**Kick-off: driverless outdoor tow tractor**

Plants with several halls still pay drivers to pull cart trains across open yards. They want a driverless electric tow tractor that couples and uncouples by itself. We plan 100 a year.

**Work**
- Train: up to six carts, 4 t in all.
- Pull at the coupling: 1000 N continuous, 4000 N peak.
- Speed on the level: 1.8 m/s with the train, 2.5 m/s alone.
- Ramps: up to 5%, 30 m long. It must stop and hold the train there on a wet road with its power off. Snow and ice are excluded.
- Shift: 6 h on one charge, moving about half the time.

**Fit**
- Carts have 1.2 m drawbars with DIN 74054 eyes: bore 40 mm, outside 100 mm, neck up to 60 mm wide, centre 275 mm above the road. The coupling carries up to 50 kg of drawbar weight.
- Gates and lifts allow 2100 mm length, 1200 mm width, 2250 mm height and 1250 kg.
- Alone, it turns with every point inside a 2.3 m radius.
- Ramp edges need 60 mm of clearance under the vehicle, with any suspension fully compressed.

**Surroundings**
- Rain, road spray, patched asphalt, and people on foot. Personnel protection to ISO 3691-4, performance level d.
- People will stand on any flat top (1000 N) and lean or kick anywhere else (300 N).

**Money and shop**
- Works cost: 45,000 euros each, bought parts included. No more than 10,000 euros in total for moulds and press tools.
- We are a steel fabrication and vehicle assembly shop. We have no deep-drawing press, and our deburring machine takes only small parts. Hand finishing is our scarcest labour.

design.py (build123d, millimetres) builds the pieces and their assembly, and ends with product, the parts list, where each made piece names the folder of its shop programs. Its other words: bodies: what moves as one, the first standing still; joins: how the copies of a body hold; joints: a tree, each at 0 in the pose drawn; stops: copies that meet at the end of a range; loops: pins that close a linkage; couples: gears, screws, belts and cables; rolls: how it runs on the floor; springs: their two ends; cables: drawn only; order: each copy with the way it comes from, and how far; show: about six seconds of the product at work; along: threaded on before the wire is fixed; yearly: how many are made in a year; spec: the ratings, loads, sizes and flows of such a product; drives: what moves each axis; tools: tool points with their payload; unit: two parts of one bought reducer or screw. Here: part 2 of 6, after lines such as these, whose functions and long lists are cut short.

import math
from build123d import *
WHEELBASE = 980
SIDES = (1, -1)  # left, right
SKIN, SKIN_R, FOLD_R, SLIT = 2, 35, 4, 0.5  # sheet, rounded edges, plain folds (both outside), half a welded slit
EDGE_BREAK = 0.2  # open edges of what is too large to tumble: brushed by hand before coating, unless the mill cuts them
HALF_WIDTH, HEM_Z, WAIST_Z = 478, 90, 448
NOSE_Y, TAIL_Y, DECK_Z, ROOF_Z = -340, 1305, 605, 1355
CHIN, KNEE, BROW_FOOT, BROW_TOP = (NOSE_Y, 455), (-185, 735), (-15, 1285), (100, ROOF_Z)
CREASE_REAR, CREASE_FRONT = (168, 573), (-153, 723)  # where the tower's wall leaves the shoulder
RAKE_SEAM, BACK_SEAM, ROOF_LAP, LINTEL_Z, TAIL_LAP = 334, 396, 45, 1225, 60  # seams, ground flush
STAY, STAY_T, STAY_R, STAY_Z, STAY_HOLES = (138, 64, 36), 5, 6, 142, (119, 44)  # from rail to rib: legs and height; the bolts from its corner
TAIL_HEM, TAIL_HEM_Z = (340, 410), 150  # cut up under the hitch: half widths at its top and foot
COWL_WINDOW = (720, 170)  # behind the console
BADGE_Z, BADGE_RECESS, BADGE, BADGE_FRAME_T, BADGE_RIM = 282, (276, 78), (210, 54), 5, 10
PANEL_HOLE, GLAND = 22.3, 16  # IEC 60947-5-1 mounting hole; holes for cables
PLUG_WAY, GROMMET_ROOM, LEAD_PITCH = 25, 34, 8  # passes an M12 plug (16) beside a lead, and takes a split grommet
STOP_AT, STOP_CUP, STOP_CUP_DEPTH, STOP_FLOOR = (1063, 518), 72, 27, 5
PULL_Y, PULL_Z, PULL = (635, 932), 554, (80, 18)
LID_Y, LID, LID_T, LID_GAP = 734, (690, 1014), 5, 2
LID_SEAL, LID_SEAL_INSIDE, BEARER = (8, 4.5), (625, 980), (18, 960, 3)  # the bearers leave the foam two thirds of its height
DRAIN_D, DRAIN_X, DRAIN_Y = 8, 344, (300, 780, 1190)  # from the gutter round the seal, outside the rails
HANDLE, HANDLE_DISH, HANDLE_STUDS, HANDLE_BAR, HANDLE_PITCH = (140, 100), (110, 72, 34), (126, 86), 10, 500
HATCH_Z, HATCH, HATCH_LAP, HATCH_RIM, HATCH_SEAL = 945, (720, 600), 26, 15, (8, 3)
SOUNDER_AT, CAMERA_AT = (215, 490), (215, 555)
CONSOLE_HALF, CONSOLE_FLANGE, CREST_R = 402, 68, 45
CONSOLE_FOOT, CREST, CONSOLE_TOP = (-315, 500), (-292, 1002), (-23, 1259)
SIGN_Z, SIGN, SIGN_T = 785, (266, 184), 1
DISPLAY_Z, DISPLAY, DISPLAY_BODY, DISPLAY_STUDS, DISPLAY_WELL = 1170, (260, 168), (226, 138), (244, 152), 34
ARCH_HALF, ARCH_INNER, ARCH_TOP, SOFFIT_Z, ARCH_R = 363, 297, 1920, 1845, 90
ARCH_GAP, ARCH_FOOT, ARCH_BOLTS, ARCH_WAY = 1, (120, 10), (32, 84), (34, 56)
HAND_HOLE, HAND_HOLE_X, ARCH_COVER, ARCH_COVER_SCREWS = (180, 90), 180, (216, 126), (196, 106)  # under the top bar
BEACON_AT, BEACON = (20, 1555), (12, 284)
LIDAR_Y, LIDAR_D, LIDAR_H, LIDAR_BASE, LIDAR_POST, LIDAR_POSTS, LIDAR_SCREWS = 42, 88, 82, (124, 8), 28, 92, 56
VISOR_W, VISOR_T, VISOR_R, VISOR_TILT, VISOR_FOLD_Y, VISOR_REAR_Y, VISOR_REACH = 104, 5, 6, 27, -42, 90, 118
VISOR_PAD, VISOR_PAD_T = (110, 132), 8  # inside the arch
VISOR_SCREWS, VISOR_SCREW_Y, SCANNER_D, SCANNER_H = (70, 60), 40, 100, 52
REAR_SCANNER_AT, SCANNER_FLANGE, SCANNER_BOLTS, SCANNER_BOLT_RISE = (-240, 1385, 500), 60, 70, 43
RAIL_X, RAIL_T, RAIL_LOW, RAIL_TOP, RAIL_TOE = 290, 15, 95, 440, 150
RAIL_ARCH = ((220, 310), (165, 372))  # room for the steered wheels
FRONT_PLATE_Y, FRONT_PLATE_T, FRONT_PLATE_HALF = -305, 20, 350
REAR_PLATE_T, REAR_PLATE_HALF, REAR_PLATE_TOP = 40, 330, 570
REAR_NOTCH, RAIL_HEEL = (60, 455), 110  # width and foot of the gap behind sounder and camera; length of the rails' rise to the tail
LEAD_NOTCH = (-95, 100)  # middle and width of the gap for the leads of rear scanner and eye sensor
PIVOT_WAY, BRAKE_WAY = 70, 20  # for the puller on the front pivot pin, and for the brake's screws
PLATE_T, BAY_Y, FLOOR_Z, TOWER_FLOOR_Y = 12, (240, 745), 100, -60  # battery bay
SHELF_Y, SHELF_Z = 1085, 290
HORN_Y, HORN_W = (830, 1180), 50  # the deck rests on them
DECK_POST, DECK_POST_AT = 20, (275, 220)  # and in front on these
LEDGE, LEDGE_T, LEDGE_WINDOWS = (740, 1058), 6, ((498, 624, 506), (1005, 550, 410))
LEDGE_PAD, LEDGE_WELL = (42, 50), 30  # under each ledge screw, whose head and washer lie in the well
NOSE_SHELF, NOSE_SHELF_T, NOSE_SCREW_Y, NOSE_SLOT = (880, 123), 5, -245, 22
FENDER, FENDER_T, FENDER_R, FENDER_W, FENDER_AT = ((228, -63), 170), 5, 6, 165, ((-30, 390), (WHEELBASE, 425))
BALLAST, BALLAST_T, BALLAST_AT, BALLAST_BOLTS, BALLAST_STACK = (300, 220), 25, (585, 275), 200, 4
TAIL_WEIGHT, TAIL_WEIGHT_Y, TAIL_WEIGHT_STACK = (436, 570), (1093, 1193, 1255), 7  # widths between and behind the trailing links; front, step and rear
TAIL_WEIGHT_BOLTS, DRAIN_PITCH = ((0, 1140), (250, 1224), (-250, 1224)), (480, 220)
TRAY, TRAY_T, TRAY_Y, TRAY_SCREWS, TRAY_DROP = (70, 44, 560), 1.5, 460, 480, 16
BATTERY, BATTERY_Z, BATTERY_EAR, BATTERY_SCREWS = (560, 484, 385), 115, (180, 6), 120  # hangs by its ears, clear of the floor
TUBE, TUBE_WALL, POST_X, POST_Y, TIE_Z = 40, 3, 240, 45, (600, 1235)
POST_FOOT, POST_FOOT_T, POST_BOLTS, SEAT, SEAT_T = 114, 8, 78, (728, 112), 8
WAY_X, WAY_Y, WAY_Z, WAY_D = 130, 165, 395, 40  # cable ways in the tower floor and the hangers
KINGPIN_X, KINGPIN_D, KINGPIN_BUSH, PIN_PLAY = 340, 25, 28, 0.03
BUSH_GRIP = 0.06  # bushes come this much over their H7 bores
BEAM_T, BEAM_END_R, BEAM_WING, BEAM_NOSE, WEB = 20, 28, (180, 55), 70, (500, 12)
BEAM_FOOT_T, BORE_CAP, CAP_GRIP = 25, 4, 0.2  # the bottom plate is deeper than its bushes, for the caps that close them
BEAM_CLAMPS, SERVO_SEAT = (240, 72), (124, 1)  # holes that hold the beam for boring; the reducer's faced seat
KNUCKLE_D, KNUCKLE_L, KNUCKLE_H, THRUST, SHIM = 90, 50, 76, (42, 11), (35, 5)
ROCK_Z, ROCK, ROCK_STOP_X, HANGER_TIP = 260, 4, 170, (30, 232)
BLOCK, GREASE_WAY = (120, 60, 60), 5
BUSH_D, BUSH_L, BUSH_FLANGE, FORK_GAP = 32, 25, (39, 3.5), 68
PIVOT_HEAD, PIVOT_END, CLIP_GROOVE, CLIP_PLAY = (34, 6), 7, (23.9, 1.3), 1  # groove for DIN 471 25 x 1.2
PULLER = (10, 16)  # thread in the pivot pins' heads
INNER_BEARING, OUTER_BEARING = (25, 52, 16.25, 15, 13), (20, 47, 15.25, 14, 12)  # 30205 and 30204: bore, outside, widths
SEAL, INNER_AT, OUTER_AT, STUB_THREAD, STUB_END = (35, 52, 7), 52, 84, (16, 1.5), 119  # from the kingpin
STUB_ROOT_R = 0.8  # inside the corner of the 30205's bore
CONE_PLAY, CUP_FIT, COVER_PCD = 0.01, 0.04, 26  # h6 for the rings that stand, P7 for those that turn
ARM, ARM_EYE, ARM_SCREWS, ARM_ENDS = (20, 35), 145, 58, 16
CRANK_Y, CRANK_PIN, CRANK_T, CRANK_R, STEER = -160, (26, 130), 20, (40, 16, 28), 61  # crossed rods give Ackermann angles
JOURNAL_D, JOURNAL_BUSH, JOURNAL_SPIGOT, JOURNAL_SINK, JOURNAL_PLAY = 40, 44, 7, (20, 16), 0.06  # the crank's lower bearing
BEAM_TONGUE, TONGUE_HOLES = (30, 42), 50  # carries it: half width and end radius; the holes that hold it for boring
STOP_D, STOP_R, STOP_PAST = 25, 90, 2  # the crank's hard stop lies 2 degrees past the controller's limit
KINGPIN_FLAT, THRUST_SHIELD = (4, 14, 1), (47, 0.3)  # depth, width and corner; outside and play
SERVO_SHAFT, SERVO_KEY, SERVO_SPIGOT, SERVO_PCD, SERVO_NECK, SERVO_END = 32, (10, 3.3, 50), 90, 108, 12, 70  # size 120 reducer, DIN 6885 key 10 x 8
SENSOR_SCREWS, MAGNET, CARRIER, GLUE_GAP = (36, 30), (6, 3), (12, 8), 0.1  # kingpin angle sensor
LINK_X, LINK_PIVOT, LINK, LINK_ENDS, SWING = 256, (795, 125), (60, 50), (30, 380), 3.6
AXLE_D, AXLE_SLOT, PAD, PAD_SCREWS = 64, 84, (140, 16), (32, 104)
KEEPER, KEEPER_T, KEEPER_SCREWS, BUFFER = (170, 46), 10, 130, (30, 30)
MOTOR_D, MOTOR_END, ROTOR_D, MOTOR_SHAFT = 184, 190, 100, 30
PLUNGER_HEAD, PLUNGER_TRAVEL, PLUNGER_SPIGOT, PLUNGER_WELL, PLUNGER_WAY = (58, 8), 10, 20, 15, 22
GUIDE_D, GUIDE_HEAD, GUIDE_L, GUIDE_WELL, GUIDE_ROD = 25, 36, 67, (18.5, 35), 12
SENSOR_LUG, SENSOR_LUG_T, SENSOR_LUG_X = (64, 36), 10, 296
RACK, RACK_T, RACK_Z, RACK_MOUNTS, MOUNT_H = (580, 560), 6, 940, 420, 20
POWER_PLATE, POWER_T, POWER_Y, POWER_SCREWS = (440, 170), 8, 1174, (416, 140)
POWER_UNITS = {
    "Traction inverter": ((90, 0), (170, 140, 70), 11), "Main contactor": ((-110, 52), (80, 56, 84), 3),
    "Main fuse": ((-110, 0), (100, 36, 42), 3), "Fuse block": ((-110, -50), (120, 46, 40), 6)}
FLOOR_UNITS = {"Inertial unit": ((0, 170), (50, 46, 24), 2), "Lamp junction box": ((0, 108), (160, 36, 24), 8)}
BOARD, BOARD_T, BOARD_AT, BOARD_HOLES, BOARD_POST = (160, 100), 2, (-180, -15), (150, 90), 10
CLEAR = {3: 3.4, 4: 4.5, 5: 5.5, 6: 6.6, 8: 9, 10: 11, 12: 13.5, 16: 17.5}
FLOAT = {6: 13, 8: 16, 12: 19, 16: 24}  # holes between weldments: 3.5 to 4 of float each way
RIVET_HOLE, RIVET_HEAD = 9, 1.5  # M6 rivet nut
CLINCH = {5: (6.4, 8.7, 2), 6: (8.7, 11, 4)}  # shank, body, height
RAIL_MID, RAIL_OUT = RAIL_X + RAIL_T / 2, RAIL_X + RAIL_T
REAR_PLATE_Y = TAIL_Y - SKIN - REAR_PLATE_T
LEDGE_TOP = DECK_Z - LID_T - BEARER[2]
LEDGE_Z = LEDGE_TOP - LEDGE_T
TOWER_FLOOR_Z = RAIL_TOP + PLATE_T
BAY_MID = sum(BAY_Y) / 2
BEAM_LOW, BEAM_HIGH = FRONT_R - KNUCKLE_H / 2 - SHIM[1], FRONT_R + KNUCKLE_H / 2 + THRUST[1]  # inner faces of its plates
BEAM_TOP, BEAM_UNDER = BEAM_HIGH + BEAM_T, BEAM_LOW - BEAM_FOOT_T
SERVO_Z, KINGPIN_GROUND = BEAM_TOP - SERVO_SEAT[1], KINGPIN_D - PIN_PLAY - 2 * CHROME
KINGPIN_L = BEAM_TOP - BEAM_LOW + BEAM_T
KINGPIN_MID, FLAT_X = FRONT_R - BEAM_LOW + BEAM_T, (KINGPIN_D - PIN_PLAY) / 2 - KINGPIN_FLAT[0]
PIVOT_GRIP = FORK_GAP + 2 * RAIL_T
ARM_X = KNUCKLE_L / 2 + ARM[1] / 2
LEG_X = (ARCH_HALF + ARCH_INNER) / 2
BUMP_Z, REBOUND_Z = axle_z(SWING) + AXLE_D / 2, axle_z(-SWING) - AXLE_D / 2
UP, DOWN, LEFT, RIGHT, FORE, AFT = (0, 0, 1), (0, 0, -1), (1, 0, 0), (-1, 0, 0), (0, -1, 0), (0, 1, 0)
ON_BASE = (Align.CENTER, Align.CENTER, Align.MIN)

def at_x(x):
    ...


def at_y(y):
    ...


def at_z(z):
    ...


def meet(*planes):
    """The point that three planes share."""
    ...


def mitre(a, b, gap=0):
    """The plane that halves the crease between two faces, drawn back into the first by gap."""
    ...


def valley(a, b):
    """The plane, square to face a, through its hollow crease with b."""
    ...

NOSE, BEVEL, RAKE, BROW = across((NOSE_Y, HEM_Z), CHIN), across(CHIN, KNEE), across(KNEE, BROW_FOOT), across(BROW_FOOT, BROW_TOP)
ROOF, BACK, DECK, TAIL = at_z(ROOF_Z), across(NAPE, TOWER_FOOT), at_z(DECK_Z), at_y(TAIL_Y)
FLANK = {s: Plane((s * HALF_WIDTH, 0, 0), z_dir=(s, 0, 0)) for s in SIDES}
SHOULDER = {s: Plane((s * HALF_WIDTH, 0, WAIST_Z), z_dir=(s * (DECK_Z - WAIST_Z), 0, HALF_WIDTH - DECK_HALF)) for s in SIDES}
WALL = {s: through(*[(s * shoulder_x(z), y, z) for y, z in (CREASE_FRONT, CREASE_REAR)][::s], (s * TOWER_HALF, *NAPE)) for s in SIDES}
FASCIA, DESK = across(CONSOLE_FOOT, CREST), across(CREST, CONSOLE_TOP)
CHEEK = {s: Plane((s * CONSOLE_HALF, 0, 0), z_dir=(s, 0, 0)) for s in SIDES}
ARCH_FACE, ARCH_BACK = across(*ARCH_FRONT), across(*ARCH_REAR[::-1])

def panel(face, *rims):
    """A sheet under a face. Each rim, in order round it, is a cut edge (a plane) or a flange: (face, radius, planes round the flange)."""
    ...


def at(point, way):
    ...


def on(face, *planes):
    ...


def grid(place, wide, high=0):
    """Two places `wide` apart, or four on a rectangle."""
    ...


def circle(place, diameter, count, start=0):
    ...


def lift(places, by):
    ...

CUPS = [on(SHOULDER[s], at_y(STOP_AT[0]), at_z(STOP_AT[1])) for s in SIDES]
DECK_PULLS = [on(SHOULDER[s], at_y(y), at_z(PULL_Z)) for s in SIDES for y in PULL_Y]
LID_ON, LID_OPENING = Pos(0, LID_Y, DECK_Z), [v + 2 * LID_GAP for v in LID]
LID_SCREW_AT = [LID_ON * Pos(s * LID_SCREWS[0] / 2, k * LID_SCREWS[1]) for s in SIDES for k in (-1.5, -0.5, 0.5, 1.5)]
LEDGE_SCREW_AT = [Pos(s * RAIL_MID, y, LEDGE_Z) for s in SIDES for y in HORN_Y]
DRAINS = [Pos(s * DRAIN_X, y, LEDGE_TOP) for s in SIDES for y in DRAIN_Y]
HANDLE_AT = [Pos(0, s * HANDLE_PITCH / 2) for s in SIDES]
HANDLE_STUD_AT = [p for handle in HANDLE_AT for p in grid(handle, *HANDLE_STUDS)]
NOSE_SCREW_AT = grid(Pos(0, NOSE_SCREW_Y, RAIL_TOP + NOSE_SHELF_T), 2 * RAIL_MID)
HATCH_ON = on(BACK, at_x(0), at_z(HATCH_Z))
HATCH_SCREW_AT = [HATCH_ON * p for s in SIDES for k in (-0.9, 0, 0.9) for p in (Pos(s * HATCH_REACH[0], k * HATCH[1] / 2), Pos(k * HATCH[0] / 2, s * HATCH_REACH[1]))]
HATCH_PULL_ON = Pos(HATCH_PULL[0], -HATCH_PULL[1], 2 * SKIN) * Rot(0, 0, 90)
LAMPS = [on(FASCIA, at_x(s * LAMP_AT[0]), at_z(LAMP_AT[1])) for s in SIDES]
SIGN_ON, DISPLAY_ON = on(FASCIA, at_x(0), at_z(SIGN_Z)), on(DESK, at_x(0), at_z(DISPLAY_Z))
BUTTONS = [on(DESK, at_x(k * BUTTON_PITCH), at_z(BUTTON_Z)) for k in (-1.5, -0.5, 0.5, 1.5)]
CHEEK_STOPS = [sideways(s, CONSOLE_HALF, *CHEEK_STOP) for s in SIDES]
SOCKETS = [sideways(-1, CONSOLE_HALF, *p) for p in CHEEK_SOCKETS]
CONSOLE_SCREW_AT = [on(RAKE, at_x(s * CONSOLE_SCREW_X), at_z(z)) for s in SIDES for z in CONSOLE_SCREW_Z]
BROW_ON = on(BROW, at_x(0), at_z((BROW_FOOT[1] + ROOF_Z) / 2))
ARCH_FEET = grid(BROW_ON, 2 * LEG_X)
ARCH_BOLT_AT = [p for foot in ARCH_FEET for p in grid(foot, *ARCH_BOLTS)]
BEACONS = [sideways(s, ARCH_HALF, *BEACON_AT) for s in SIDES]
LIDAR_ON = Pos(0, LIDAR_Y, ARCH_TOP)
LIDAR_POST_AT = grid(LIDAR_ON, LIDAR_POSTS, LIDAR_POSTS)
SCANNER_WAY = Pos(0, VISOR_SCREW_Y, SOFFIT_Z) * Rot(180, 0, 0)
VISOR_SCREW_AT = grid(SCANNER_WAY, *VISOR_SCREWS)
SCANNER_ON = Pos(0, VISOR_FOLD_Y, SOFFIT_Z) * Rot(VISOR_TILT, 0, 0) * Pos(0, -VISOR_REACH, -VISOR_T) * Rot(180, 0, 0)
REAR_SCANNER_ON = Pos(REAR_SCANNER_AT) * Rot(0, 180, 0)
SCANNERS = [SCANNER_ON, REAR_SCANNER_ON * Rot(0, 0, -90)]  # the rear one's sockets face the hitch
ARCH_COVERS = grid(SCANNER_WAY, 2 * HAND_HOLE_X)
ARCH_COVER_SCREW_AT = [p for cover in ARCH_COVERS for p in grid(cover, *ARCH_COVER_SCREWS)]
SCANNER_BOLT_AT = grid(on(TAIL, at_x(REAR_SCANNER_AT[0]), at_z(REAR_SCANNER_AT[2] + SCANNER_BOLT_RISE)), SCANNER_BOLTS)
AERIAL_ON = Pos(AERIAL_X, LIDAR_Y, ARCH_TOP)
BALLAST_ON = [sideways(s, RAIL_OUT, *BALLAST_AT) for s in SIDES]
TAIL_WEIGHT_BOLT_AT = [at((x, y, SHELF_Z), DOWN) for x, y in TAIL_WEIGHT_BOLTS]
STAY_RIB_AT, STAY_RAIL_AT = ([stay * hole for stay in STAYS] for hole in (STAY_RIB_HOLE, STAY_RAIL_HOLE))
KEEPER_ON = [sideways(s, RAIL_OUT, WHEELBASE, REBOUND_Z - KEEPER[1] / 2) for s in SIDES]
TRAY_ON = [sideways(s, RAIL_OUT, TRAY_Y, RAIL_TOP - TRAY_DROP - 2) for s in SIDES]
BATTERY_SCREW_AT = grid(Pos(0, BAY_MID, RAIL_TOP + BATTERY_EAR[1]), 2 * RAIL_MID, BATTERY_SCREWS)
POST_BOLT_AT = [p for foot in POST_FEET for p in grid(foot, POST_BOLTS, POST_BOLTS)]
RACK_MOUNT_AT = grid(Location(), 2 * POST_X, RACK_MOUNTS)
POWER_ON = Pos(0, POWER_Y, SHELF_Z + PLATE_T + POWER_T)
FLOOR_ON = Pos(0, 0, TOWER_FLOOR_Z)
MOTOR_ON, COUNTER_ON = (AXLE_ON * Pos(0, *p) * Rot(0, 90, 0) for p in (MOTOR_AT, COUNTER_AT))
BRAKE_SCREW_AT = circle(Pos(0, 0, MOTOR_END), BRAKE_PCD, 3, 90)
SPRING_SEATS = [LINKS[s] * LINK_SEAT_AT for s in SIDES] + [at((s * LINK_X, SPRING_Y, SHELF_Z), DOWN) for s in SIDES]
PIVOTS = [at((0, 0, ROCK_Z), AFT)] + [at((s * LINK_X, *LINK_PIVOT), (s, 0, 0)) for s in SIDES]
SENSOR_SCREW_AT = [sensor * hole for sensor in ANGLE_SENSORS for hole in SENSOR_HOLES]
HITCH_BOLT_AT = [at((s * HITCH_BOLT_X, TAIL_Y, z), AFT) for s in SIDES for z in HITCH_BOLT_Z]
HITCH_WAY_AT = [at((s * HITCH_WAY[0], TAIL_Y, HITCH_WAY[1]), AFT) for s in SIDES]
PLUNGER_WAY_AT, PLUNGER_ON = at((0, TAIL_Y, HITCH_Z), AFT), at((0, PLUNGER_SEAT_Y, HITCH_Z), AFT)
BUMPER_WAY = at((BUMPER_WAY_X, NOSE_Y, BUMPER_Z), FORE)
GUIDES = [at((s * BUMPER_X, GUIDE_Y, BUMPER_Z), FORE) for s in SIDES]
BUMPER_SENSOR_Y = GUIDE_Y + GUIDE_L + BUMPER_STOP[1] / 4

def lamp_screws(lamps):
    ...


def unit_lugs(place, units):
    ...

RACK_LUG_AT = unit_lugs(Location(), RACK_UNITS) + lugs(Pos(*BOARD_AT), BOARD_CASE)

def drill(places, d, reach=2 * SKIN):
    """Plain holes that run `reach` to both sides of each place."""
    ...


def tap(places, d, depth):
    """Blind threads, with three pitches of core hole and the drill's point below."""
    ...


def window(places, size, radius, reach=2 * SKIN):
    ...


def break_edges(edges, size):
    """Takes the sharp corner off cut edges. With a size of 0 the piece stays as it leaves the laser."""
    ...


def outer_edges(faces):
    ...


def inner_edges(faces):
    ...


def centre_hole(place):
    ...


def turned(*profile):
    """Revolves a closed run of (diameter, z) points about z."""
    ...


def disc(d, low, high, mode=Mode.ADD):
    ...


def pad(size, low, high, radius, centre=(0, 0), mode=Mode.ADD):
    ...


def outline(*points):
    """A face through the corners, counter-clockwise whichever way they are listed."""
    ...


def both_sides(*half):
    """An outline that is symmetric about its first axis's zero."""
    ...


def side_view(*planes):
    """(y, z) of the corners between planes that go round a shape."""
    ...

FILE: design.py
def make_cowl():
    wing = {s: (SHOULDER[s], SKIN_R, *[mitre(SHOULDER[s], FLANK[s]), at_y(CREASE_REAR[0]), valley(SHOULDER[s], WALL[s])][::s]) for s in SIDES}
    with BuildPart() as cowl:
        add(panel(BEVEL, mitre(BEVEL, NOSE), wing[1], mitre(BEVEL, RAKE, -SLIT / 2), wing[-1]))
        window([on(BEVEL, at_x(0), at_z((CONSOLE_FOOT[1] + KNEE[1]) / 2))], COWL_WINDOW, 25)
    return cowl.part


def make_deck(edge=EDGE_BREAK):
    wing = {s: (SHOULDER[s], SKIN_R, *[at_y(CREASE_REAR[0]), mitre(SHOULDER[s], FLANK[s]), at_y(TAIL_Y - TAIL_LAP), mitre(DECK, TAIL)][::s]) for s in SIDES}
    with BuildPart() as deck:
        add(panel(DECK, mitre(DECK, BACK, -0.75 * SKIN), wing[1], mitre(DECK, TAIL), wing[-1]))
        window([LID_ON], LID_OPENING, 20 + LID_GAP)
        break_edges(inner_edges(deck.faces()), edge)
        drill(CUPS, STOP_CUP + 0.6)
        window(DECK_PULLS, [v + 0.4 for v in PULL], 4)
    return deck.part


def make_tower_side(s):
    brow, roof = BROW.offset(-ROOF_LAP), ROOF.offset(-ROOF_LAP)
    with BuildPart() as side:
        add(panel(WALL[s], valley(WALL[s], SHOULDER[s]),
                  (RAKE, SKIN_R, mitre(RAKE, BEVEL, -SLIT), at_x(s * RAKE_SEAM), mitre(RAKE, BROW, SLIT / 2)), mitre(RAKE, BROW, SLIT / 2), brow, roof,
                  mitre(BACK, ROOF, SLIT / 2), (BACK, SKIN_R, mitre(BACK, ROOF, SLIT / 2), at_x(s * BACK_SEAM), DECK)))
        drill(CONSOLE_SCREW_AT, CLEAR[6])
    return side.part


def make_left_tower_side():
    return make_tower_side(1)


def make_right_tower_side():
    return make_tower_side(-1)


def roof_strip(face, before, after):
    """A strip across the tower's top, rounded down into both walls."""
    front, rear = mitre(face, before), mitre(face, after)
    wing = {s: (WALL[s], SKIN_R, *[front, face.offset(-ROOF_LAP), rear][::s]) for s in SIDES}
    return panel(face, front, wing[1], rear, wing[-1])


def make_tower_brow():
    with BuildPart() as brow:
        add(roof_strip(BROW, RAKE, ROOF))
        drill(ARCH_BOLT_AT, CLEAR[8])
        window(ARCH_FEET, ARCH_WAY, 12)
    return brow.part


def make_tower_roof():
    with BuildPart() as roof:
        add(roof_strip(ROOF, BROW, BACK))
    return roof.part


def make_tower_lintel():
    with BuildPart() as lintel:
        add(panel(RAKE, at_x(RAKE_SEAM), mitre(RAKE, BROW), at_x(-RAKE_SEAM), at_z(LINTEL_Z)))
    return lintel.part


def make_tower_back(edge=EDGE_BREAK):
    with BuildPart() as back:
        add(panel(BACK, at_x(BACK_SEAM), mitre(BACK, ROOF), at_x(-BACK_SEAM), DECK))
        window([HATCH_ON], HATCH, 20)
        break_edges(inner_edges(back.faces()), edge)
        drill(HATCH_SCREW_AT, CLINCH[5][0])
    return back.part


HATCH_OUTSIDE, HATCH_HOLES = [v + 2 * HATCH_LAP for v in HATCH], [HATCH_ON.inverse() * p for p in HATCH_SCREW_AT]


def make_hatch(edge=EDGE_BREAK):
    with BuildPart() as hatch:
        pad(HATCH_OUTSIDE, SKIN, 2 * SKIN, 20 + HATCH_LAP)
        break_edges(hatch.edges().group_by(Axis.Z)[-1], edge)
        drill(HATCH_HOLES, CLEAR[5], 3 * SKIN)
        window([HATCH_PULL_ON], [v + 0.4 for v in PULL], 4)
    return hatch.part


def make_hatch_rim():
    """Takes the screws' force, so that the seal is squeezed by a third and no more."""
    with BuildPart() as rim:
        pad(HATCH_OUTSIDE, 0, SKIN, 20 + HATCH_LAP)
        window([Location()], [v - 2 * HATCH_RIM for v in HATCH_OUTSIDE], 20 + HATCH_LAP - HATCH_RIM)
        drill(HATCH_HOLES, CLEAR[5])
    return rim.part


LID_HOLES = [LID_ON.inverse() * p for p in LID_SCREW_AT]


def make_deck_lid(edge=EDGE_BREAK):
    """Bears a person at 70 MPa."""
    with BuildPart() as lid:
        pad(LID, -LID_T, 0, 20)
        break_edges(outer_edges(lid.faces().filter_by(Axis.Z)), edge)
        with Locations(*LID_HOLES):
            CounterSinkHole(CLEAR[6] / 2, 2.24 * 6 / 2, counter_sink_angle=90)
        window(HANDLE_AT, [v + 1 for v in HANDLE_DISH[:2]], 10.5, 2 * LID_T)
        drill(HANDLE_STUD_AT, CLEAR[4], 2 * LID_T)
    return lid.part


def make_lid_bearer():
    with BuildPart() as bearer:
        pad(BEARER[:2], 0, BEARER[2], 3)
        drill([Pos(0, p.position.Y) for p in LID_HOLES if p.position.X > 0], CLEAR[6] + 0.4)
    return bearer.part


def make_deck_rim():
    with BuildPart() as rim:
        pad([v - 2 * LEDGE_T for v in LEDGE], LEDGE_TOP - DECK_Z, -SKIN, 20)
        window([Location()], LID_OPENING, 20 + LID_GAP, 2 * LID_T)
    return rim.part


def make_deck_ledge():
    with BuildPart() as ledge:
        pad(LEDGE, LEDGE_Z, LEDGE_Z + LEDGE_T, 20, (0, LID_Y))
        for y, *size in LEDGE_WINDOWS:
            window([Pos(0, y, LEDGE_Z)], size, 12, 2 * LEDGE_T)
        drill(LID_SCREW_AT, 6, 3 * LEDGE_T)
        drill(DRAINS, DRAIN_D, 2 * LEDGE_T)
        drill(LEDGE_SCREW_AT, LEDGE_WELL, 2 * LEDGE_T)
    return ledge.part


def make_ledge_pad():
    with BuildPart() as plate:
        pad(LEDGE_PAD, -LEDGE_T, 0, 4)
        drill([Location()], FLOAT[6], LEDGE_T)
    return plate.part


def make_nose_shelf():
    with BuildPart() as shelf:
        pad(NOSE_SHELF, RAIL_TOP, RAIL_TOP + NOSE_SHELF_T, 6, (0, NOSE_Y + SKIN + NOSE_SHELF[1] / 2))
        with BuildSketch(*NOSE_SCREW_AT):
            SlotOverall(NOSE_SLOT, FLOAT[8], rotation=90)
        extrude(amount=-NOSE_SHELF_T, mode=Mode.SUBTRACT)
    return shelf.part


def make_badge_frame():
    """Sets the depth of the recess behind the nose's window."""
    with BuildPart() as frame:
        pad([v + 2 * BADGE_RIM for v in BADGE_RECESS], -BADGE_FRAME_T, 0, 8)
        window([Location()], BADGE_RECESS, 6, 2 * BADGE_FRAME_T)
    return frame.part


def make_badge_back():
    with BuildPart() as back:
        pad([v + BADGE_RIM for v in BADGE_RECESS], -SKIN, 0, 6)
    return back.part


def make_nameplate():
    with BuildPart() as plate:
        pad(BADGE, 0, SKIN, 3)
    return plate.part


def make_sign():
    with BuildPart() as sign:
        pad(SIGN, 0, SIGN_T, 2)
    return sign.part


def make_stop_cup():
    with BuildPart() as cup:
        turned((PANEL_HOLE, -STOP_CUP_DEPTH), (STOP_CUP, -STOP_CUP_DEPTH), (STOP_CUP, 0), (STOP_CUP + 10, 0), (STOP_CUP + 8, 2.5), (STOP_CUP - 4, 2.5),
               (STOP_CUP - 6, STOP_FLOOR - STOP_CUP_DEPTH), (PANEL_HOLE, STOP_FLOOR - STOP_CUP_DEPTH))
    return cup.part


# ================================================================ console
def make_console():
    left, right = (CHEEK[s].offset(-SKIN) for s in SIDES)
    with BuildPart() as console:
        add(panel(FASCIA, BEVEL.offset(SLIT), left, (DESK, CREST_R, left, RAKE.offset(SLIT), right), right))
        window([DISPLAY_ON], [v + 2 for v in DISPLAY_BODY], 4)
        drill(grid(DISPLAY_ON, *DISPLAY_STUDS), CLEAR[4])
        drill(BUTTONS, PANEL_HOLE)
        drill(LAMPS, GLAND)
        drill(lamp_screws(LAMPS), CLEAR[5])
    return console.part


def make_cheek(s):
    fascia, desk = FASCIA.offset(-SKIN), DESK.offset(-SKIN)
    seat = Plane(RAKE.origin, z_dir=-RAKE.z_dir)
    with BuildPart() as cheek:
        add(panel(CHEEK[s], BEVEL.offset(2 * SLIT), fascia, desk, (seat, FOLD_R, desk, at_x(s * (CONSOLE_HALF - CONSOLE_FLANGE)), at_z(KNEE[1] + 10))))
        with BuildSketch(Plane.YZ) as crest:
            outline(*side_view(at_z(0), fascia, desk, at_y(WHEELBASE)))
            fillet(crest.vertices().sort_by_distance((*CREST, 0))[0], CREST_R - SKIN)
        extrude(amount=HALF_WIDTH, both=True, mode=Mode.INTERSECT)
        drill(CHEEK_STOPS + SOCKETS, PANEL_HOLE)
        drill(CONSOLE_SCREW_AT, CLINCH[6][0])
    return cheek.part


def make_left_cheek():
    return make_cheek(1)


def make_right_cheek():
    return make_cheek(-1)


# ================================================================ sensor arch
def arch_side_view(top):
    """The room between the arch's front and back, down to the console and the roof."""
    return side_view(ARCH_FACE.offset(-SKIN), at_z(top), ARCH_BACK.offset(-SKIN), *(p.offset(ARCH_GAP) for p in (ROOF, BROW, RAKE, DESK)))


def make_arch_band():
    with BuildPart() as band:
        with BuildSketch(Plane.XZ):
            with Locations((0, ARCH_TOP / 2)):
                RectangleRounded(2 * ARCH_HALF, ARCH_TOP, ARCH_R)
                RectangleRounded(2 * (ARCH_HALF - SKIN), ARCH_TOP - 2 * SKIN, ARCH_R - SKIN, mode=Mode.SUBTRACT)
        extrude(amount=HALF_WIDTH, both=True)
        with BuildSketch(Plane.YZ):
            outline(*arch_side_view(ARCH_TOP + SKIN))
        extrude(amount=HALF_WIDTH, both=True, mode=Mode.INTERSECT)
        window(BEACONS, [v + 0.4 for v in BEACON], 4)
        drill(LIDAR_POST_AT, CLINCH[5][0])
        drill([LIDAR_ON], PLUG_WAY)
        drill([AERIAL_ON], GLAND)
    return band.part


def make_arch_wall(face, floor, edge):
    with BuildPart() as wall:
        add(panel(face, floor.offset(ARCH_GAP + SKIN), at_x(ARCH_HALF), at_z(ARCH_TOP + SKIN), at_x(-ARCH_HALF)))
        with BuildSketch(Plane.XZ):
            with Locations((0, ARCH_TOP / 2)):
                RectangleRounded(2 * ARCH_HALF, ARCH_TOP, ARCH_R)
            RectangleRounded(2 * ARCH_INNER, 2 * SOFFIT_Z, SKIN, mode=Mode.SUBTRACT)
        extrude(amount=HALF_WIDTH, both=True, mode=Mode.INTERSECT)
        break_edges(wall.faces().filter_by(face).sort_by(Axis(face.origin, face.z_dir))[-1].edges(), edge)
    return wall.part


def make_arch_front(edge=EDGE_BREAK):
    return make_arch_wall(ARCH_FACE, DESK, edge)


def make_arch_back(edge=EDGE_BREAK):
    return make_arch_wall(ARCH_BACK, ROOF, edge)


def make_arch_cheek():
    with BuildPart() as cheek:
        with BuildSketch(Plane.YZ):
            outline(*arch_side_view(SOFFIT_Z))
        extrude(amount=SKIN / 2, both=True)
    return cheek.part


def make_arch_soffit(edge=EDGE_BREAK):
    with BuildPart() as soffit:
        add(panel(Plane((0, 0, SOFFIT_Z), z_dir=DOWN), ARCH_FACE.offset(-SKIN), at_x(ARCH_INNER + SKIN), ARCH_BACK.offset(-SKIN), at_x(-ARCH_INNER - SKIN)))
        window(ARCH_COVERS, HAND_HOLE, 20)
        break_edges(inner_edges(soffit.faces()), edge)
        drill(VISOR_SCREW_AT, CLEAR[6] + 0.4)
        drill([SCANNER_WAY], PLUG_WAY)
        drill(ARCH_COVER_SCREW_AT, CLINCH[5][0])
    return soffit.part


def make_arch_cover():
    """Closes a hand hole, from which a lead with its plug is dropped straight down a leg, or passed to lidar, scanner and aerial."""
    with BuildPart() as cover:
        pad(ARCH_COVER, 0, SKIN, 10)
        drill(grid(Location(), *ARCH_COVER_SCREWS), CLEAR[5])
    return cover.part


VISOR_PAD_TAPS = grid(Pos(0, 0, VISOR_PAD_T), *VISOR_SCREWS)


def make_visor_pad():
    with BuildPart() as plate:
        pad(VISOR_PAD, 0, VISOR_PAD_T, 6)
        drill(VISOR_PAD_TAPS, 6, VISOR_PAD_T)
        drill([Location()], GROMMET_ROOM, VISOR_PAD_T)
    return plate.part


def make_arch_foot():
    with BuildPart() as foot:
        pad((ARCH_HALF - ARCH_INNER - 2 * SKIN, ARCH_FOOT[0]), 0, ARCH_FOOT[1], 3)
        drill(grid(Location(), *ARCH_BOLTS), 8, ARCH_FOOT[1])
        window([Location()], ARCH_WAY, 12, ARCH_FOOT[1])
    return foot.part


LIDAR_BASE_HOLES = grid(Location(), LIDAR_POSTS, LIDAR_POSTS) + grid(Location(), LIDAR_SCREWS)


def make_lidar_base():
    with BuildPart() as base:
        pad((LIDAR_BASE[0],) * 2, 0, LIDAR_BASE[1], 16)
        drill(LIDAR_BASE_HOLES, CLEAR[5], LIDAR_BASE[1])
        drill([Location()], PLUG_WAY, LIDAR_BASE[1])
    return base.part


def make_visor():
    fold = Vector(VISOR_FOLD_Y, SOFFIT_Z)
    down = Vector(-1, 0).rotate(Axis.Z, VISOR_TILT)
    under = Vector(down.Y, -down.X) * -VISOR_T
    tip, knee = fold + down * (VISOR_REACH + VISOR_W / 2), fold + Vector(math.tan(math.radians(VISOR_TILT / 2)), -1) * VISOR_T
    with BuildPart() as visor:
        with BuildSketch(Plane.YZ) as section:
            outline((VISOR_REAR_Y, SOFFIT_Z), *[(p.X, p.Y) for p in (fold, tip, tip + under, knee)], (VISOR_REAR_Y, SOFFIT_Z - VISOR_T))
            fillet(section.vertices().sort_by_distance(fold)[0], VISOR_R + VISOR_T)
            fillet(section.vertices().sort_by_distance(knee)[0], VISOR_R)
        extrude(amount=VISOR_W / 2, both=True)
        with BuildSketch(SCANNER_ON):
            Rectangle(2 * VISOR_W, VISOR_W, align=(Align.CENTER, Align.MIN))
            Circle(VISOR_W / 2, mode=Mode.SUBTRACT)
        extrude(amount=2 * VISOR_T, both=True, mode=Mode.SUBTRACT)
        drill(VISOR_SCREW_AT, CLEAR[6], 2 * VISOR_T)
        drill(grid(SCANNER_ON, LIDAR_SCREWS), CLEAR[5], 2 * VISOR_T)
        drill([SCANNER_WAY], GROMMET_ROOM, 2 * VISOR_T)
    return visor.part


def make_scanner_shelf():
    x, y, z = REAR_SCANNER_AT
    root, knee = (TAIL_Y, z), (TAIL_Y + VISOR_T, z + VISOR_T)
    with BuildPart() as shelf:
        with BuildSketch(Plane.YZ.offset(x)) as section:
            outline(root, (y + VISOR_W / 2, z), (y + VISOR_W / 2, knee[1]), knee, (knee[0], z + SCANNER_FLANGE), (TAIL_Y, z + SCANNER_FLANGE))
            fillet(section.vertices().sort_by_distance(root)[0], VISOR_R + VISOR_T)
            fillet(section.vertices().sort_by_distance(knee)[0], VISOR_R)
        extrude(amount=VISOR_W / 2, both=True)
        with BuildSketch(REAR_SCANNER_ON):
            Rectangle(2 * VISOR_W, VISOR_W, align=(Align.CENTER, Align.MIN))
            Circle(VISOR_W / 2, mode=Mode.SUBTRACT)
        extrude(amount=2 * VISOR_T, both=True, mode=Mode.SUBTRACT)
        drill(SCANNER_BOLT_AT, CLEAR[8], 2 * VISOR_T)
        drill(grid(SCANNERS[1], LIDAR_SCREWS), CLEAR[5], 2 * VISOR_T)
    return shelf.part


# ================================================================ frame, drawn on the vehicle's datum
def cross_plate(y, thickness, *half):
    with BuildSketch(Plane.XZ.offset(-y)) as shape:
        both_sides(*half)
    extrude(shape.sketch, amount=-thickness)


def rail_holes(places):
    """Holes of the left side, on a rail that stands at x = 0."""
    return [Pos(-RAIL_MID, 0, 0) * p for p in places if p.position.X > 0]


RAIL_FACE_TAPS = {12: rail_holes(grid(BALLAST_ON[0], BALLAST_BOLTS) + grid(KEEPER_ON[0], KEEPER_SCREWS)), 8: rail_holes(lift(STAY_RAIL_AT, -STAY_T)),
                  6: rail_holes(grid(TRAY_ON[0], TRAY_SCREWS))}
RAIL_EDGE_TAPS = {6: rail_holes(lift(LEDGE_SCREW_AT, -LEDGE_T)), 10: rail_holes(lift(BATTERY_SCREW_AT, -BATTERY_EAR[1])),
                  8: rail_holes(lift(NOSE_SCREW_AT, -NOSE_SHELF_T)) + [at((0, WHEELBASE, BUMP_Z + BUFFER[1]), DOWN)]}
RAIL_PIVOT_AT = at((RAIL_T / 2, *LINK_PIVOT), LEFT)

def make_rail(edge=EDGE_BREAK):
    (wide, knee), (narrow, top) = RAIL_ARCH
    with BuildPart() as rail:
        with BuildSketch(Plane.YZ) as shape:
            outline((FRONT_PLATE_Y, RAIL_TOE), (-wide, RAIL_TOE), (-wide, knee), (-narrow, top), (narrow, top), (wide, knee), (wide, RAIL_LOW),
                    (REAR_PLATE_Y - RAIL_HEEL, RAIL_LOW), (REAR_PLATE_Y, TAIL_HEM_Z), (REAR_PLATE_Y, RAIL_TOP), (FRONT_PLATE_Y, RAIL_TOP))
            with Locations(*[(y, RAIL_TOP) for y in HORN_Y]):
                Rectangle(HORN_W, 2 * (LEDGE_Z - LEDGE_T - RAIL_TOP))
            with Locations((WHEELBASE, 0)):
                RectangleRounded(AXLE_SLOT, 2 * (BUMP_Z + BUFFER[1]), 16, mode=Mode.SUBTRACT)
        extrude(amount=RAIL_T / 2, both=True)
        break_edges(outer_edges(rail.faces().filter_by(Axis.X)), edge)
        drill([RAIL_PIVOT_AT], KINGPIN_D, 2 * RAIL_T)
        drill([MOTOR_ON * p for p in lift(BRAKE_SCREW_AT, -MOTOR_END)], BRAKE_WAY, RAIL_T)
        for d, places in RAIL_FACE_TAPS.items():
            drill(places, d, 2 * RAIL_T)
        for d, places in RAIL_EDGE_TAPS.items():
            tap(places, d, 3 * d)
    return rail.part


def make_front_plate(edge=EDGE_BREAK):
    with BuildPart() as plate:
        cross_plate(FRONT_PLATE_Y - FRONT_PLATE_T, FRONT_PLATE_T, (FRONT_PLATE_HALF, HEM_Z), (FRONT_PLATE_HALF, RAIL_TOP))
        break_edges(outer_edges(plate.faces().filter_by(Axis.Y)), edge)
        drill(GUIDES, GUIDE_D, GUIDE_L)
        drill([BUMPER_WAY], FRONT_PLATE_T, GUIDE_L)
        drill(lift(PIVOTS[:1], FRONT_PLATE_Y), PIVOT_WAY, 2 * FRONT_PLATE_T)
    return plate.part


SENSOR_LUG_TAP = at((SENSOR_LUG_T / 2, BUMPER_SENSOR_Y - FRONT_PLATE_Y, 0), LEFT)


def make_sensor_lug():
    with BuildPart() as lug:
        Box(SENSOR_LUG_T, *SENSOR_LUG, align=(Align.CENTER, Align.MIN, Align.CENTER))
        fillet(lug.edges().filter_by(Axis.X).group_by(Axis.Y)[-1], 8)
        drill([SENSOR_LUG_TAP], 12, 2 * SENSOR_LUG_T)
    return lug.part


def make_rear_plate():
    wide, foot = REAR_NOTCH
    with BuildPart() as plate:
        cross_plate(REAR_PLATE_Y, REAR_PLATE_T, (REAR_PLATE_HALF, TAIL_HEM_Z), (REAR_PLATE_HALF, REAR_PLATE_TOP))
        for x, gap in ((SOUNDER_AT[0], wide), LEAD_NOTCH):
            window([on(TAIL, at_x(x), at_z(REAR_PLATE_TOP))], (gap, 2 * (REAR_PLATE_TOP - foot)), 20, 2 * REAR_PLATE_T)
        drill(HITCH_BOLT_AT, 16, 2 * REAR_PLATE_T)
        drill([PLUNGER_WAY_AT, HITCH_WAY_AT[0]], PLUNGER_WAY, 2 * REAR_PLATE_T)
        tap(lift(SCANNER_BOLT_AT, -SKIN), 8, 22)
    return plate.part


def make_bulkhead(edge=EDGE_BREAK):
    with BuildPart() as wall:
        cross_plate(0, PLATE_T, (RAIL_X, FLOOR_Z), (RAIL_X, RAIL_TOP))
        window([at((x, 0, (FLOOR_Z + RAIL_TOP) / 2 + 40), AFT) for x in (-WAY_X, WAY_X)], (WAY_X, WAY_X), 30, 2 * PLATE_T)
        break_edges(wall.faces().filter_by(Axis.Y).edges(), edge)
        drill(PIVOTS[:1], PIVOT_WAY, 2 * PLATE_T)
    return wall.part


def make_battery_floor(edge=EDGE_BREAK):
    with BuildPart() as floor:
        with Locations((0, BAY_MID, FLOOR_Z)):
            Box(2 * RAIL_X, BAY_Y[1] - BAY_Y[0], PLATE_T, align=ON_BASE)
        drill(grid(Pos(0, BAY_MID, FLOOR_Z), *DRAIN_PITCH), GLAND, 2 * PLATE_T)
        break_edges(floor.faces().filter_by(Axis.Z).edges(), edge)
    return floor.part


def make_tower_floor():
    with BuildPart() as floor:
        pad((2 * RAIL_MID, BAY_Y[0] - PLATE_T / 2 - TOWER_FLOOR_Y), RAIL_TOP, TOWER_FLOOR_Z, 6, (0, (BAY_Y[0] - PLATE_T / 2 + TOWER_FLOOR_Y) / 2))
        drill(POST_BOLT_AT, 12, 2 * PLATE_T)
        drill(unit_lugs(FLOOR_ON, FLOOR_UNITS), 4, 2 * PLATE_T)
        drill(grid(Pos(0, WAY_Y, RAIL_TOP), 2 * WAY_X), WAY_D, 2 * PLATE_T)
    return floor.part


DECK_POST_L = LEDGE_Z - TOWER_FLOOR_Z


def make_deck_post():
    with BuildPart() as post:
        Box(DECK_POST, DECK_POST, DECK_POST_L, align=ON_BASE)
    return post.part


def make_rear_shelf():
    with BuildPart() as shelf:
        with Locations((0, (SHELF_Y + REAR_PLATE_Y) / 2, SHELF_Z)):
            Box(2 * RAIL_X, REAR_PLATE_Y - SHELF_Y, PLATE_T, align=ON_BASE)
        drill(SPRING_SEATS[2:], 10, 2 * PLATE_T)
        drill(TAIL_WEIGHT_BOLT_AT, 12, 2 * PLATE_T)
        drill(grid(POWER_ON, *POWER_SCREWS), 6, 3 * PLATE_T)
    return shelf.part


def make_axle_hanger():
    rock = math.radians(ROCK)
    stop_z = ROCK_Z + (BEAM_TOP - ROCK_Z) / math.cos(rock) + ROCK_STOP_X * math.tan(rock)  # the beam meets this corner
    (wide, _), (_, top) = RAIL_ARCH
    with BuildPart() as hanger:
        cross_plate(0, RAIL_T, HANGER_TIP, (ROCK_STOP_X, stop_z), (wide, top), (RAIL_X, top), (RAIL_X, RAIL_TOP))
        drill(PIVOTS[:1], KINGPIN_D, 2 * RAIL_T)
        drill([at((s * WAY_X, 0, WAY_Z), AFT) for s in SIDES], WAY_D, 2 * RAIL_T)
    return hanger.part


def make_link_lug():
    with BuildPart() as lug:
        with BuildSketch(Plane.YZ):
            Circle(LINK_PIVOT[1] - FLOOR_Z + 5)
            Rectangle(LINK_PIVOT[0] - BAY_Y[1] - PLATE_T, 2 * (LINK_PIVOT[1] - FLOOR_Z + 5), align=(Align.MAX, Align.CENTER))
            Circle(KINGPIN_D / 2, mode=Mode.SUBTRACT)
        extrude(amount=RAIL_T / 2, both=True)
    return lug.part


def make_fender():
    (end, drop), flat = FENDER
    slope = math.atan2(-drop, end - flat)
    tip, knee = (end - FENDER_T * math.sin(slope), drop - FENDER_T * math.cos(slope)), (flat - FENDER_T * math.tan(slope / 2), -FENDER_T)
    with BuildPart() as fender:
        with BuildSketch(Plane.YZ) as section:
            both_sides((flat, 0), (end, drop), tip, knee)
            fillet(section.vertices().group_by(Axis.Y)[-1], FENDER_R + FENDER_T)
            fillet(section.vertices().filter_by(lambda v: abs(v.Y + FENDER_T) < 0.01), FENDER_R)
        extrude(amount=FENDER_W / 2, both=True)
    return fender.part


BALLAST_HOLES = grid(Location(), BALLAST_BOLTS)


def make_ballast_plate():
    with BuildPart() as plate:
        pad(BALLAST, 0, BALLAST_T, 15)
        drill(BALLAST_HOLES, CLEAR[12], BALLAST_T)
    return plate.part


TAIL_WEIGHT_HOLES = [Pos(x, y, BALLAST_T) for x, y in TAIL_WEIGHT_BOLTS]


def make_tail_weight():
    """Hangs behind the driven axle, and gives its tyres the grip that the brake needs on a wet road."""
    (narrow, wide), (front, step, rear) = TAIL_WEIGHT, TAIL_WEIGHT_Y
    with BuildPart() as plate:
        with BuildSketch() as shape:
            both_sides((narrow / 2, front), (narrow / 2, step), (wide / 2, step), (wide / 2, rear))
            fillet(shape.vertices(), 12)
        extrude(amount=BALLAST_T)
        drill(TAIL_WEIGHT_HOLES, CLEAR[12], BALLAST_T)
    return plate.part


def make_axle_keeper():
    with BuildPart() as keeper:
        pad(KEEPER, 0, KEEPER_T, 8)
        drill(grid(Location(), KEEPER_SCREWS), CLEAR[12], KEEPER_T)
    return keeper.part


def make_cable_tray():
    wide, high, long = TRAY
    with BuildPart() as tray:
        with BuildSketch(Plane.YZ):
            with Locations((0, wide / 2)):
                RectangleRounded(2 * high, wide, 2 * TRAY_T + 0.5)
                RectangleRounded(2 * (high - TRAY_T), wide - 2 * TRAY_T, TRAY_T + 0.5, mode=Mode.SUBTRACT)
            Rectangle(2 * high, 4 * wide, align=(Align.MIN, Align.CENTER), mode=Mode.SUBTRACT)
        extrude(amount=long / 2, both=True)
        drill(grid(Pos(0, -TRAY_DROP), TRAY_SCREWS), CLEAR[6])
        drill(grid(Pos(0, -TRAY_DROP, wide), TRAY_SCREWS), 12)  # for the driver
    return tray.part


# ================================================================ tower skeleton and equipment plates
SEAT_UNDER = BROW.offset(-SKIN - SEAT_T)
POST_L = meet(SEAT_UNDER, at_x(0), at_y(POST_Y)).Z - TOWER_FLOOR_Z - POST_FOOT_T
POST_MITRE = math.degrees(math.atan2(BROW_TOP[1] - BROW_FOOT[1], BROW_TOP[0] - BROW_FOOT[0]))
POST_HOLES = [at((0, TUBE / 2, RACK_Z + s * RACK_MOUNTS / 2 - TOWER_FLOOR_Z - POST_FOOT_T), AFT) for s in SIDES]
POST_VENT = at((0, TUBE / 2, TUBE), AFT)
TIE_VENT = at((0, TUBE / 2, POST_X - TUBE / 2), AFT)


def square_tube(length):
    pad((TUBE, TUBE), 0, length, 1.5 * TUBE_WALL)
    pad((TUBE - 2 * TUBE_WALL,) * 2, 0, length, TUBE_WALL / 2, mode=Mode.SUBTRACT)


def make_tower_post():
    with BuildPart() as post:
        square_tube(POST_L + TUBE)
        split(bisect_by=Plane((0, 0, POST_L), z_dir=BROW.z_dir), keep=Keep.BOTTOM)
        drill(POST_HOLES, RIVET_HOLE)
        drill([POST_VENT], 5)
    return post.part


def make_tower_tie():
    with BuildPart() as tie:
        square_tube(2 * POST_X - TUBE)
        drill([TIE_VENT], 5)
    return tie.part


def make_post_foot():
    with BuildPart() as foot:
        pad((POST_FOOT, POST_FOOT), 0, POST_FOOT_T, 8)
        drill(grid(Location(), POST_BOLTS, POST_BOLTS), FLOAT[12], POST_FOOT_T)
    return foot.part


def make_arch_seat():
    with BuildPart() as seat:
        pad(SEAT, -SEAT_T, 0, 6)
        drill([BROW_ON.inverse() * p for p in ARCH_BOLT_AT], CLEAR[8], SEAT_T)
        window(grid(Location(), 2 * LEG_X), ARCH_WAY, 12, SEAT_T)
    return seat.part


def make_electronics_plate():
    with BuildPart() as plate:
        pad(RACK, -RACK_T, 0, 12)
        drill(RACK_MOUNT_AT, CLEAR[6], RACK_T)
        drill(RACK_LUG_AT, 4, RACK_T)
    return plate.part


def make_power_plate():
    with BuildPart() as plate:
        pad(POWER_PLATE, -POWER_T, 0, 8)
        drill(grid(Location(), *POWER_SCREWS), CLEAR[6], POWER_T)
        drill(unit_lugs(Location(), POWER_UNITS), 4, POWER_T)
        drill([Pos(TAIL_WEIGHT_BOLTS[0]) * Pos(0, -POWER_Y)], CLEAR[12], POWER_T)  # for the tip of the tail weight's front bolt
    return plate.part


def make_vehicle_board():
    with BuildPart() as board:
        with BuildSketch():
            Rectangle(*BOARD)
        extrude(amount=BOARD_T)
        drill(grid(Location(), *BOARD_HOLES), 3.2)
    return board.part


# ================================================================ front axle
KINGPIN_AT = grid(Pos(0, 0, BEAM_T), 2 * KINGPIN_X)
TONGUE_HOLE_AT = [Pos(0, (CRANK_Y + s * TONGUE_HOLES) / 2, BEAM_FOOT_T) for s in SIDES]
BEAM_CLAMP_AT = grid(Pos(0, 0, BEAM_T), *BEAM_CLAMPS)
SERVO_SCREW_AT = circle(Pos(0, CRANK_Y, BEAM_T), SERVO_PCD, 4, 45)


def make_beam_top(edge=EDGE_BREAK):
    """The welded beam is stress relieved and clamped once: its three pairs of bores and the reducer's seat are all cut from above."""
    shoulder = [Vector(0, CRANK_Y) + Vector(STOP_D / 2, -r).rotate(Axis.Z, STEER + STOP_PAST) for r in (STOP_R + 15, BEAM_NOSE - 20)]  # the crank's stop meets it
    with BuildPart() as plate:
        with BuildSketch():
            SlotCenterToCenter(2 * KINGPIN_X, 2 * BEAM_END_R)
            both_sides(BEAM_WING, (BEAM_WING[0] + 50, BEAM_END_R), (BEAM_WING[0] + 50, -BEAM_END_R), (BEAM_WING[0], -BEAM_WING[1]), *[(p.X, p.Y) for p in shoulder])
            with Locations((0, CRANK_Y)):
                Circle(BEAM_NOSE)
        extrude(amount=BEAM_T)
        break_edges(outer_edges(plate.faces().filter_by(Axis.Z)), edge)
        drill(KINGPIN_AT, KINGPIN_BUSH, BEAM_T)
        drill([Pos(0, CRANK_Y)], SERVO_SPIGOT, BEAM_T)
        drill([Pos(0, CRANK_Y, BEAM_T)], *SERVO_SEAT)
        drill(SERVO_SCREW_AT + BEAM_CLAMP_AT, CLEAR[8], BEAM_T)
        tap(lift(SENSOR_SCREW_AT, BEAM_T), 4, 10)
    return plate.part


def make_beam_bottom(edge=EDGE_BREAK):
    with BuildPart() as plate:
        with BuildSketch():
            SlotCenterToCenter(2 * KINGPIN_X, 2 * BEAM_END_R)
            both_sides((BEAM_TONGUE[0], 0), (BEAM_TONGUE[0], CRANK_Y))
            with Locations((0, CRANK_Y)):
                Circle(BEAM_TONGUE[1])
        extrude(amount=BEAM_FOOT_T)
        break_edges(outer_edges(plate.faces().filter_by(Axis.Z)), edge)
        drill(KINGPIN_AT, KINGPIN_BUSH, BEAM_FOOT_T)
        drill([Pos(0, CRANK_Y)], JOURNAL_BUSH, BEAM_FOOT_T)
        drill(TONGUE_HOLE_AT, CLEAR[8], BEAM_FOOT_T)
    return plate.part


def make_beam_web():
    with BuildPart() as web:
        Box(*WEB, BEAM_HIGH - BEAM_LOW, align=ON_BASE)
    return web.part


NIPPLE_AT = at((-BLOCK[0] / 2, 0, 0), RIGHT)


def make_pivot_block():
    with BuildPart() as block:
        Box(*BLOCK)
        drill([at((0, 0, 0), AFT)], BUSH_D, BLOCK[1])
        chamfer(block.edges().filter_by(GeomType.CIRCLE), 0.5)
        drill([NIPPLE_AT], GREASE_WAY, BLOCK[0] / 2)
        drill([NIPPLE_AT], 6, 8)
    return block.part


BUSH_BORE = KINGPIN_D + BUSH_GRIP  # closes in as the bush is pressed home
BUSH_OUTSIDE = [(BUSH_D + BUSH_GRIP - 1.2, BUSH_FLANGE[1] - BUSH_L), (BUSH_D + BUSH_GRIP, BUSH_FLANGE[1] - BUSH_L + 0.6), (BUSH_D + BUSH_GRIP, 0), (BUSH_FLANGE[0], 0)]


def make_pivot_bush():
    """Solid bronze: a kerb under one wheel puts 75 MPa on it."""
    with BuildPart() as bush:
        turned(*BUSH_OUTSIDE, BUSH_FLANGE, (BUSH_BORE, BUSH_FLANGE[1]), (BUSH_BORE, BUSH_OUTSIDE[0][1]))
    return bush.part


def pivot_profile(stock=0):
    """From the tip to the head; the last stretch is a press fit in the frame."""
    d, seat, end = KINGPIN_D - PIN_PLAY + stock, KINGPIN_D + PIN_PLAY + stock, -PIVOT_GRIP - PIVOT_END
    return [(d - stock - 2, end), (d, end + 1 + stock / 2), (d, -RAIL_T - 0.4), (seat, -RAIL_T), (seat, 0), (PIVOT_HEAD[0], 0), (PIVOT_HEAD[0], PIVOT_HEAD[1])]


CLIP_Z = -PIVOT_GRIP - CLIP_PLAY


def make_pivot_pin():
    (groove, wide), side = CLIP_GROOVE, pivot_profile()
    with BuildPart() as pin:
        turned((0, side[0][1]), *side, (0, side[-1][1]))
        disc(PIVOT_HEAD[0], CLIP_Z - wide, CLIP_Z, Mode.SUBTRACT)
        disc(groove, CLIP_Z - wide, CLIP_Z)
        centre_hole(at((0, 0, side[0][1]), DOWN))
        tap([Pos(0, 0, PIVOT_HEAD[1])], *PULLER)
    return pin.part


def make_kingpin():
    d = KINGPIN_GROUND
    with BuildPart() as pin:
        turned((0, 0), (d - 2, 0), (d, 1), (d, KINGPIN_L - 1), (d - 2, KINGPIN_L), (0, KINGPIN_L))
        disc(CARRIER[0] + GLUE_GAP, KINGPIN_L - CARRIER[1], KINGPIN_L, Mode.SUBTRACT)
        centre_hole(at((0, 0, 0), DOWN))
        with BuildSketch(Plane.XZ):  # for the set screw, which the steering arm keeps from backing out
            with Locations((-FLAT_X, KINGPIN_MID)):
                RectangleRounded(d, *KINGPIN_FLAT[1:], align=(Align.MAX, Align.CENTER))
        extrude(amount=d, both=True, mode=Mode.SUBTRACT)
    return pin.part


def make_magnet_carrier():
    """Keeps the angle sensor's magnet away from the steel of the kingpin."""
    with BuildPart() as carrier:
        disc(CARRIER[0], -CARRIER[1], 0)
        disc(MAGNET[0] + GLUE_GAP, -MAGNET[1], 0, Mode.SUBTRACT)
    return carrier.part


SHIELD_BORE, SHIELD_H = THRUST[0] + THRUST_SHIELD[1], THRUST[1] - THRUST_SHIELD[1]


def make_thrust_shield():
    """Holds the grease in the thrust bearing, and the spray out."""
    return make_ring(SHIELD_BORE, THRUST_SHIELD[0], SHIELD_H)


HEAD_Z = KNUCKLE_L / 2
THREAD_Z = OUTER_AT + OUTER_BEARING[2] - 1
JOURNALS = ((INNER_BEARING[0] - CONE_PLAY, INNER_AT, OUTER_AT - 12), (OUTER_BEARING[0] - CONE_PLAY, OUTER_AT - 2, THREAD_Z))  # diameter, from, to
ARM_SCREW_AT = [at((0, s * ARM_SCREWS / 2, -HEAD_Z), DOWN) for s in SIDES]
LOCK_SCREW_AT = at((0, 0, -HEAD_Z), DOWN)


def stub_profile(stock=0):
    (large, root, neck), (small, seat, end), (thread, _) = *JOURNALS, STUB_THREAD
    return [(thread - 2.4, STUB_END), (thread, STUB_END - 1.2), (thread, end), (small - 1, end), (small + stock, end - 0.5 - stock / 2), (small + stock, seat), (small + 2, seat),
            (large + stock, neck - stock * (seat - neck) / (large - small - 2)), (large + stock, root), (SEAL[0] - 1, root), (SEAL[0], root - 1.5), (SEAL[0], HEAD_Z + 5), (SEAL[0] + 10, HEAD_Z), (KNUCKLE_D, HEAD_Z)]


def make_knuckle():
    with BuildPart() as knuckle:
        turned((0, STUB_END), *stub_profile(), (KNUCKLE_D, -HEAD_Z), (0, -HEAD_Z))
        fillet(knuckle.edges().filter_by(GeomType.CIRCLE).filter_by(lambda e: abs(e.arc_center.Z - INNER_AT) < 0.01).sort_by(SortBy.RADIUS)[0], STUB_ROOT_R)
        Box(KNUCKLE_H, 2 * KNUCKLE_D, 2 * STUB_END, mode=Mode.INTERSECT)
        drill([at((0, 0, 0), LEFT)], KINGPIN_D, KNUCKLE_D)
        centre_hole(Pos(0, 0, STUB_END))
        tap(ARM_SCREW_AT, 10, 24)
        disc(10, -HEAD_Z, 0, Mode.SUBTRACT)  # the set screw that locks the kingpin
    return knuckle.part


ARM_EYE_ON = at((ARM[0] / 2, -ARM_EYE, -ARM_X), LEFT)
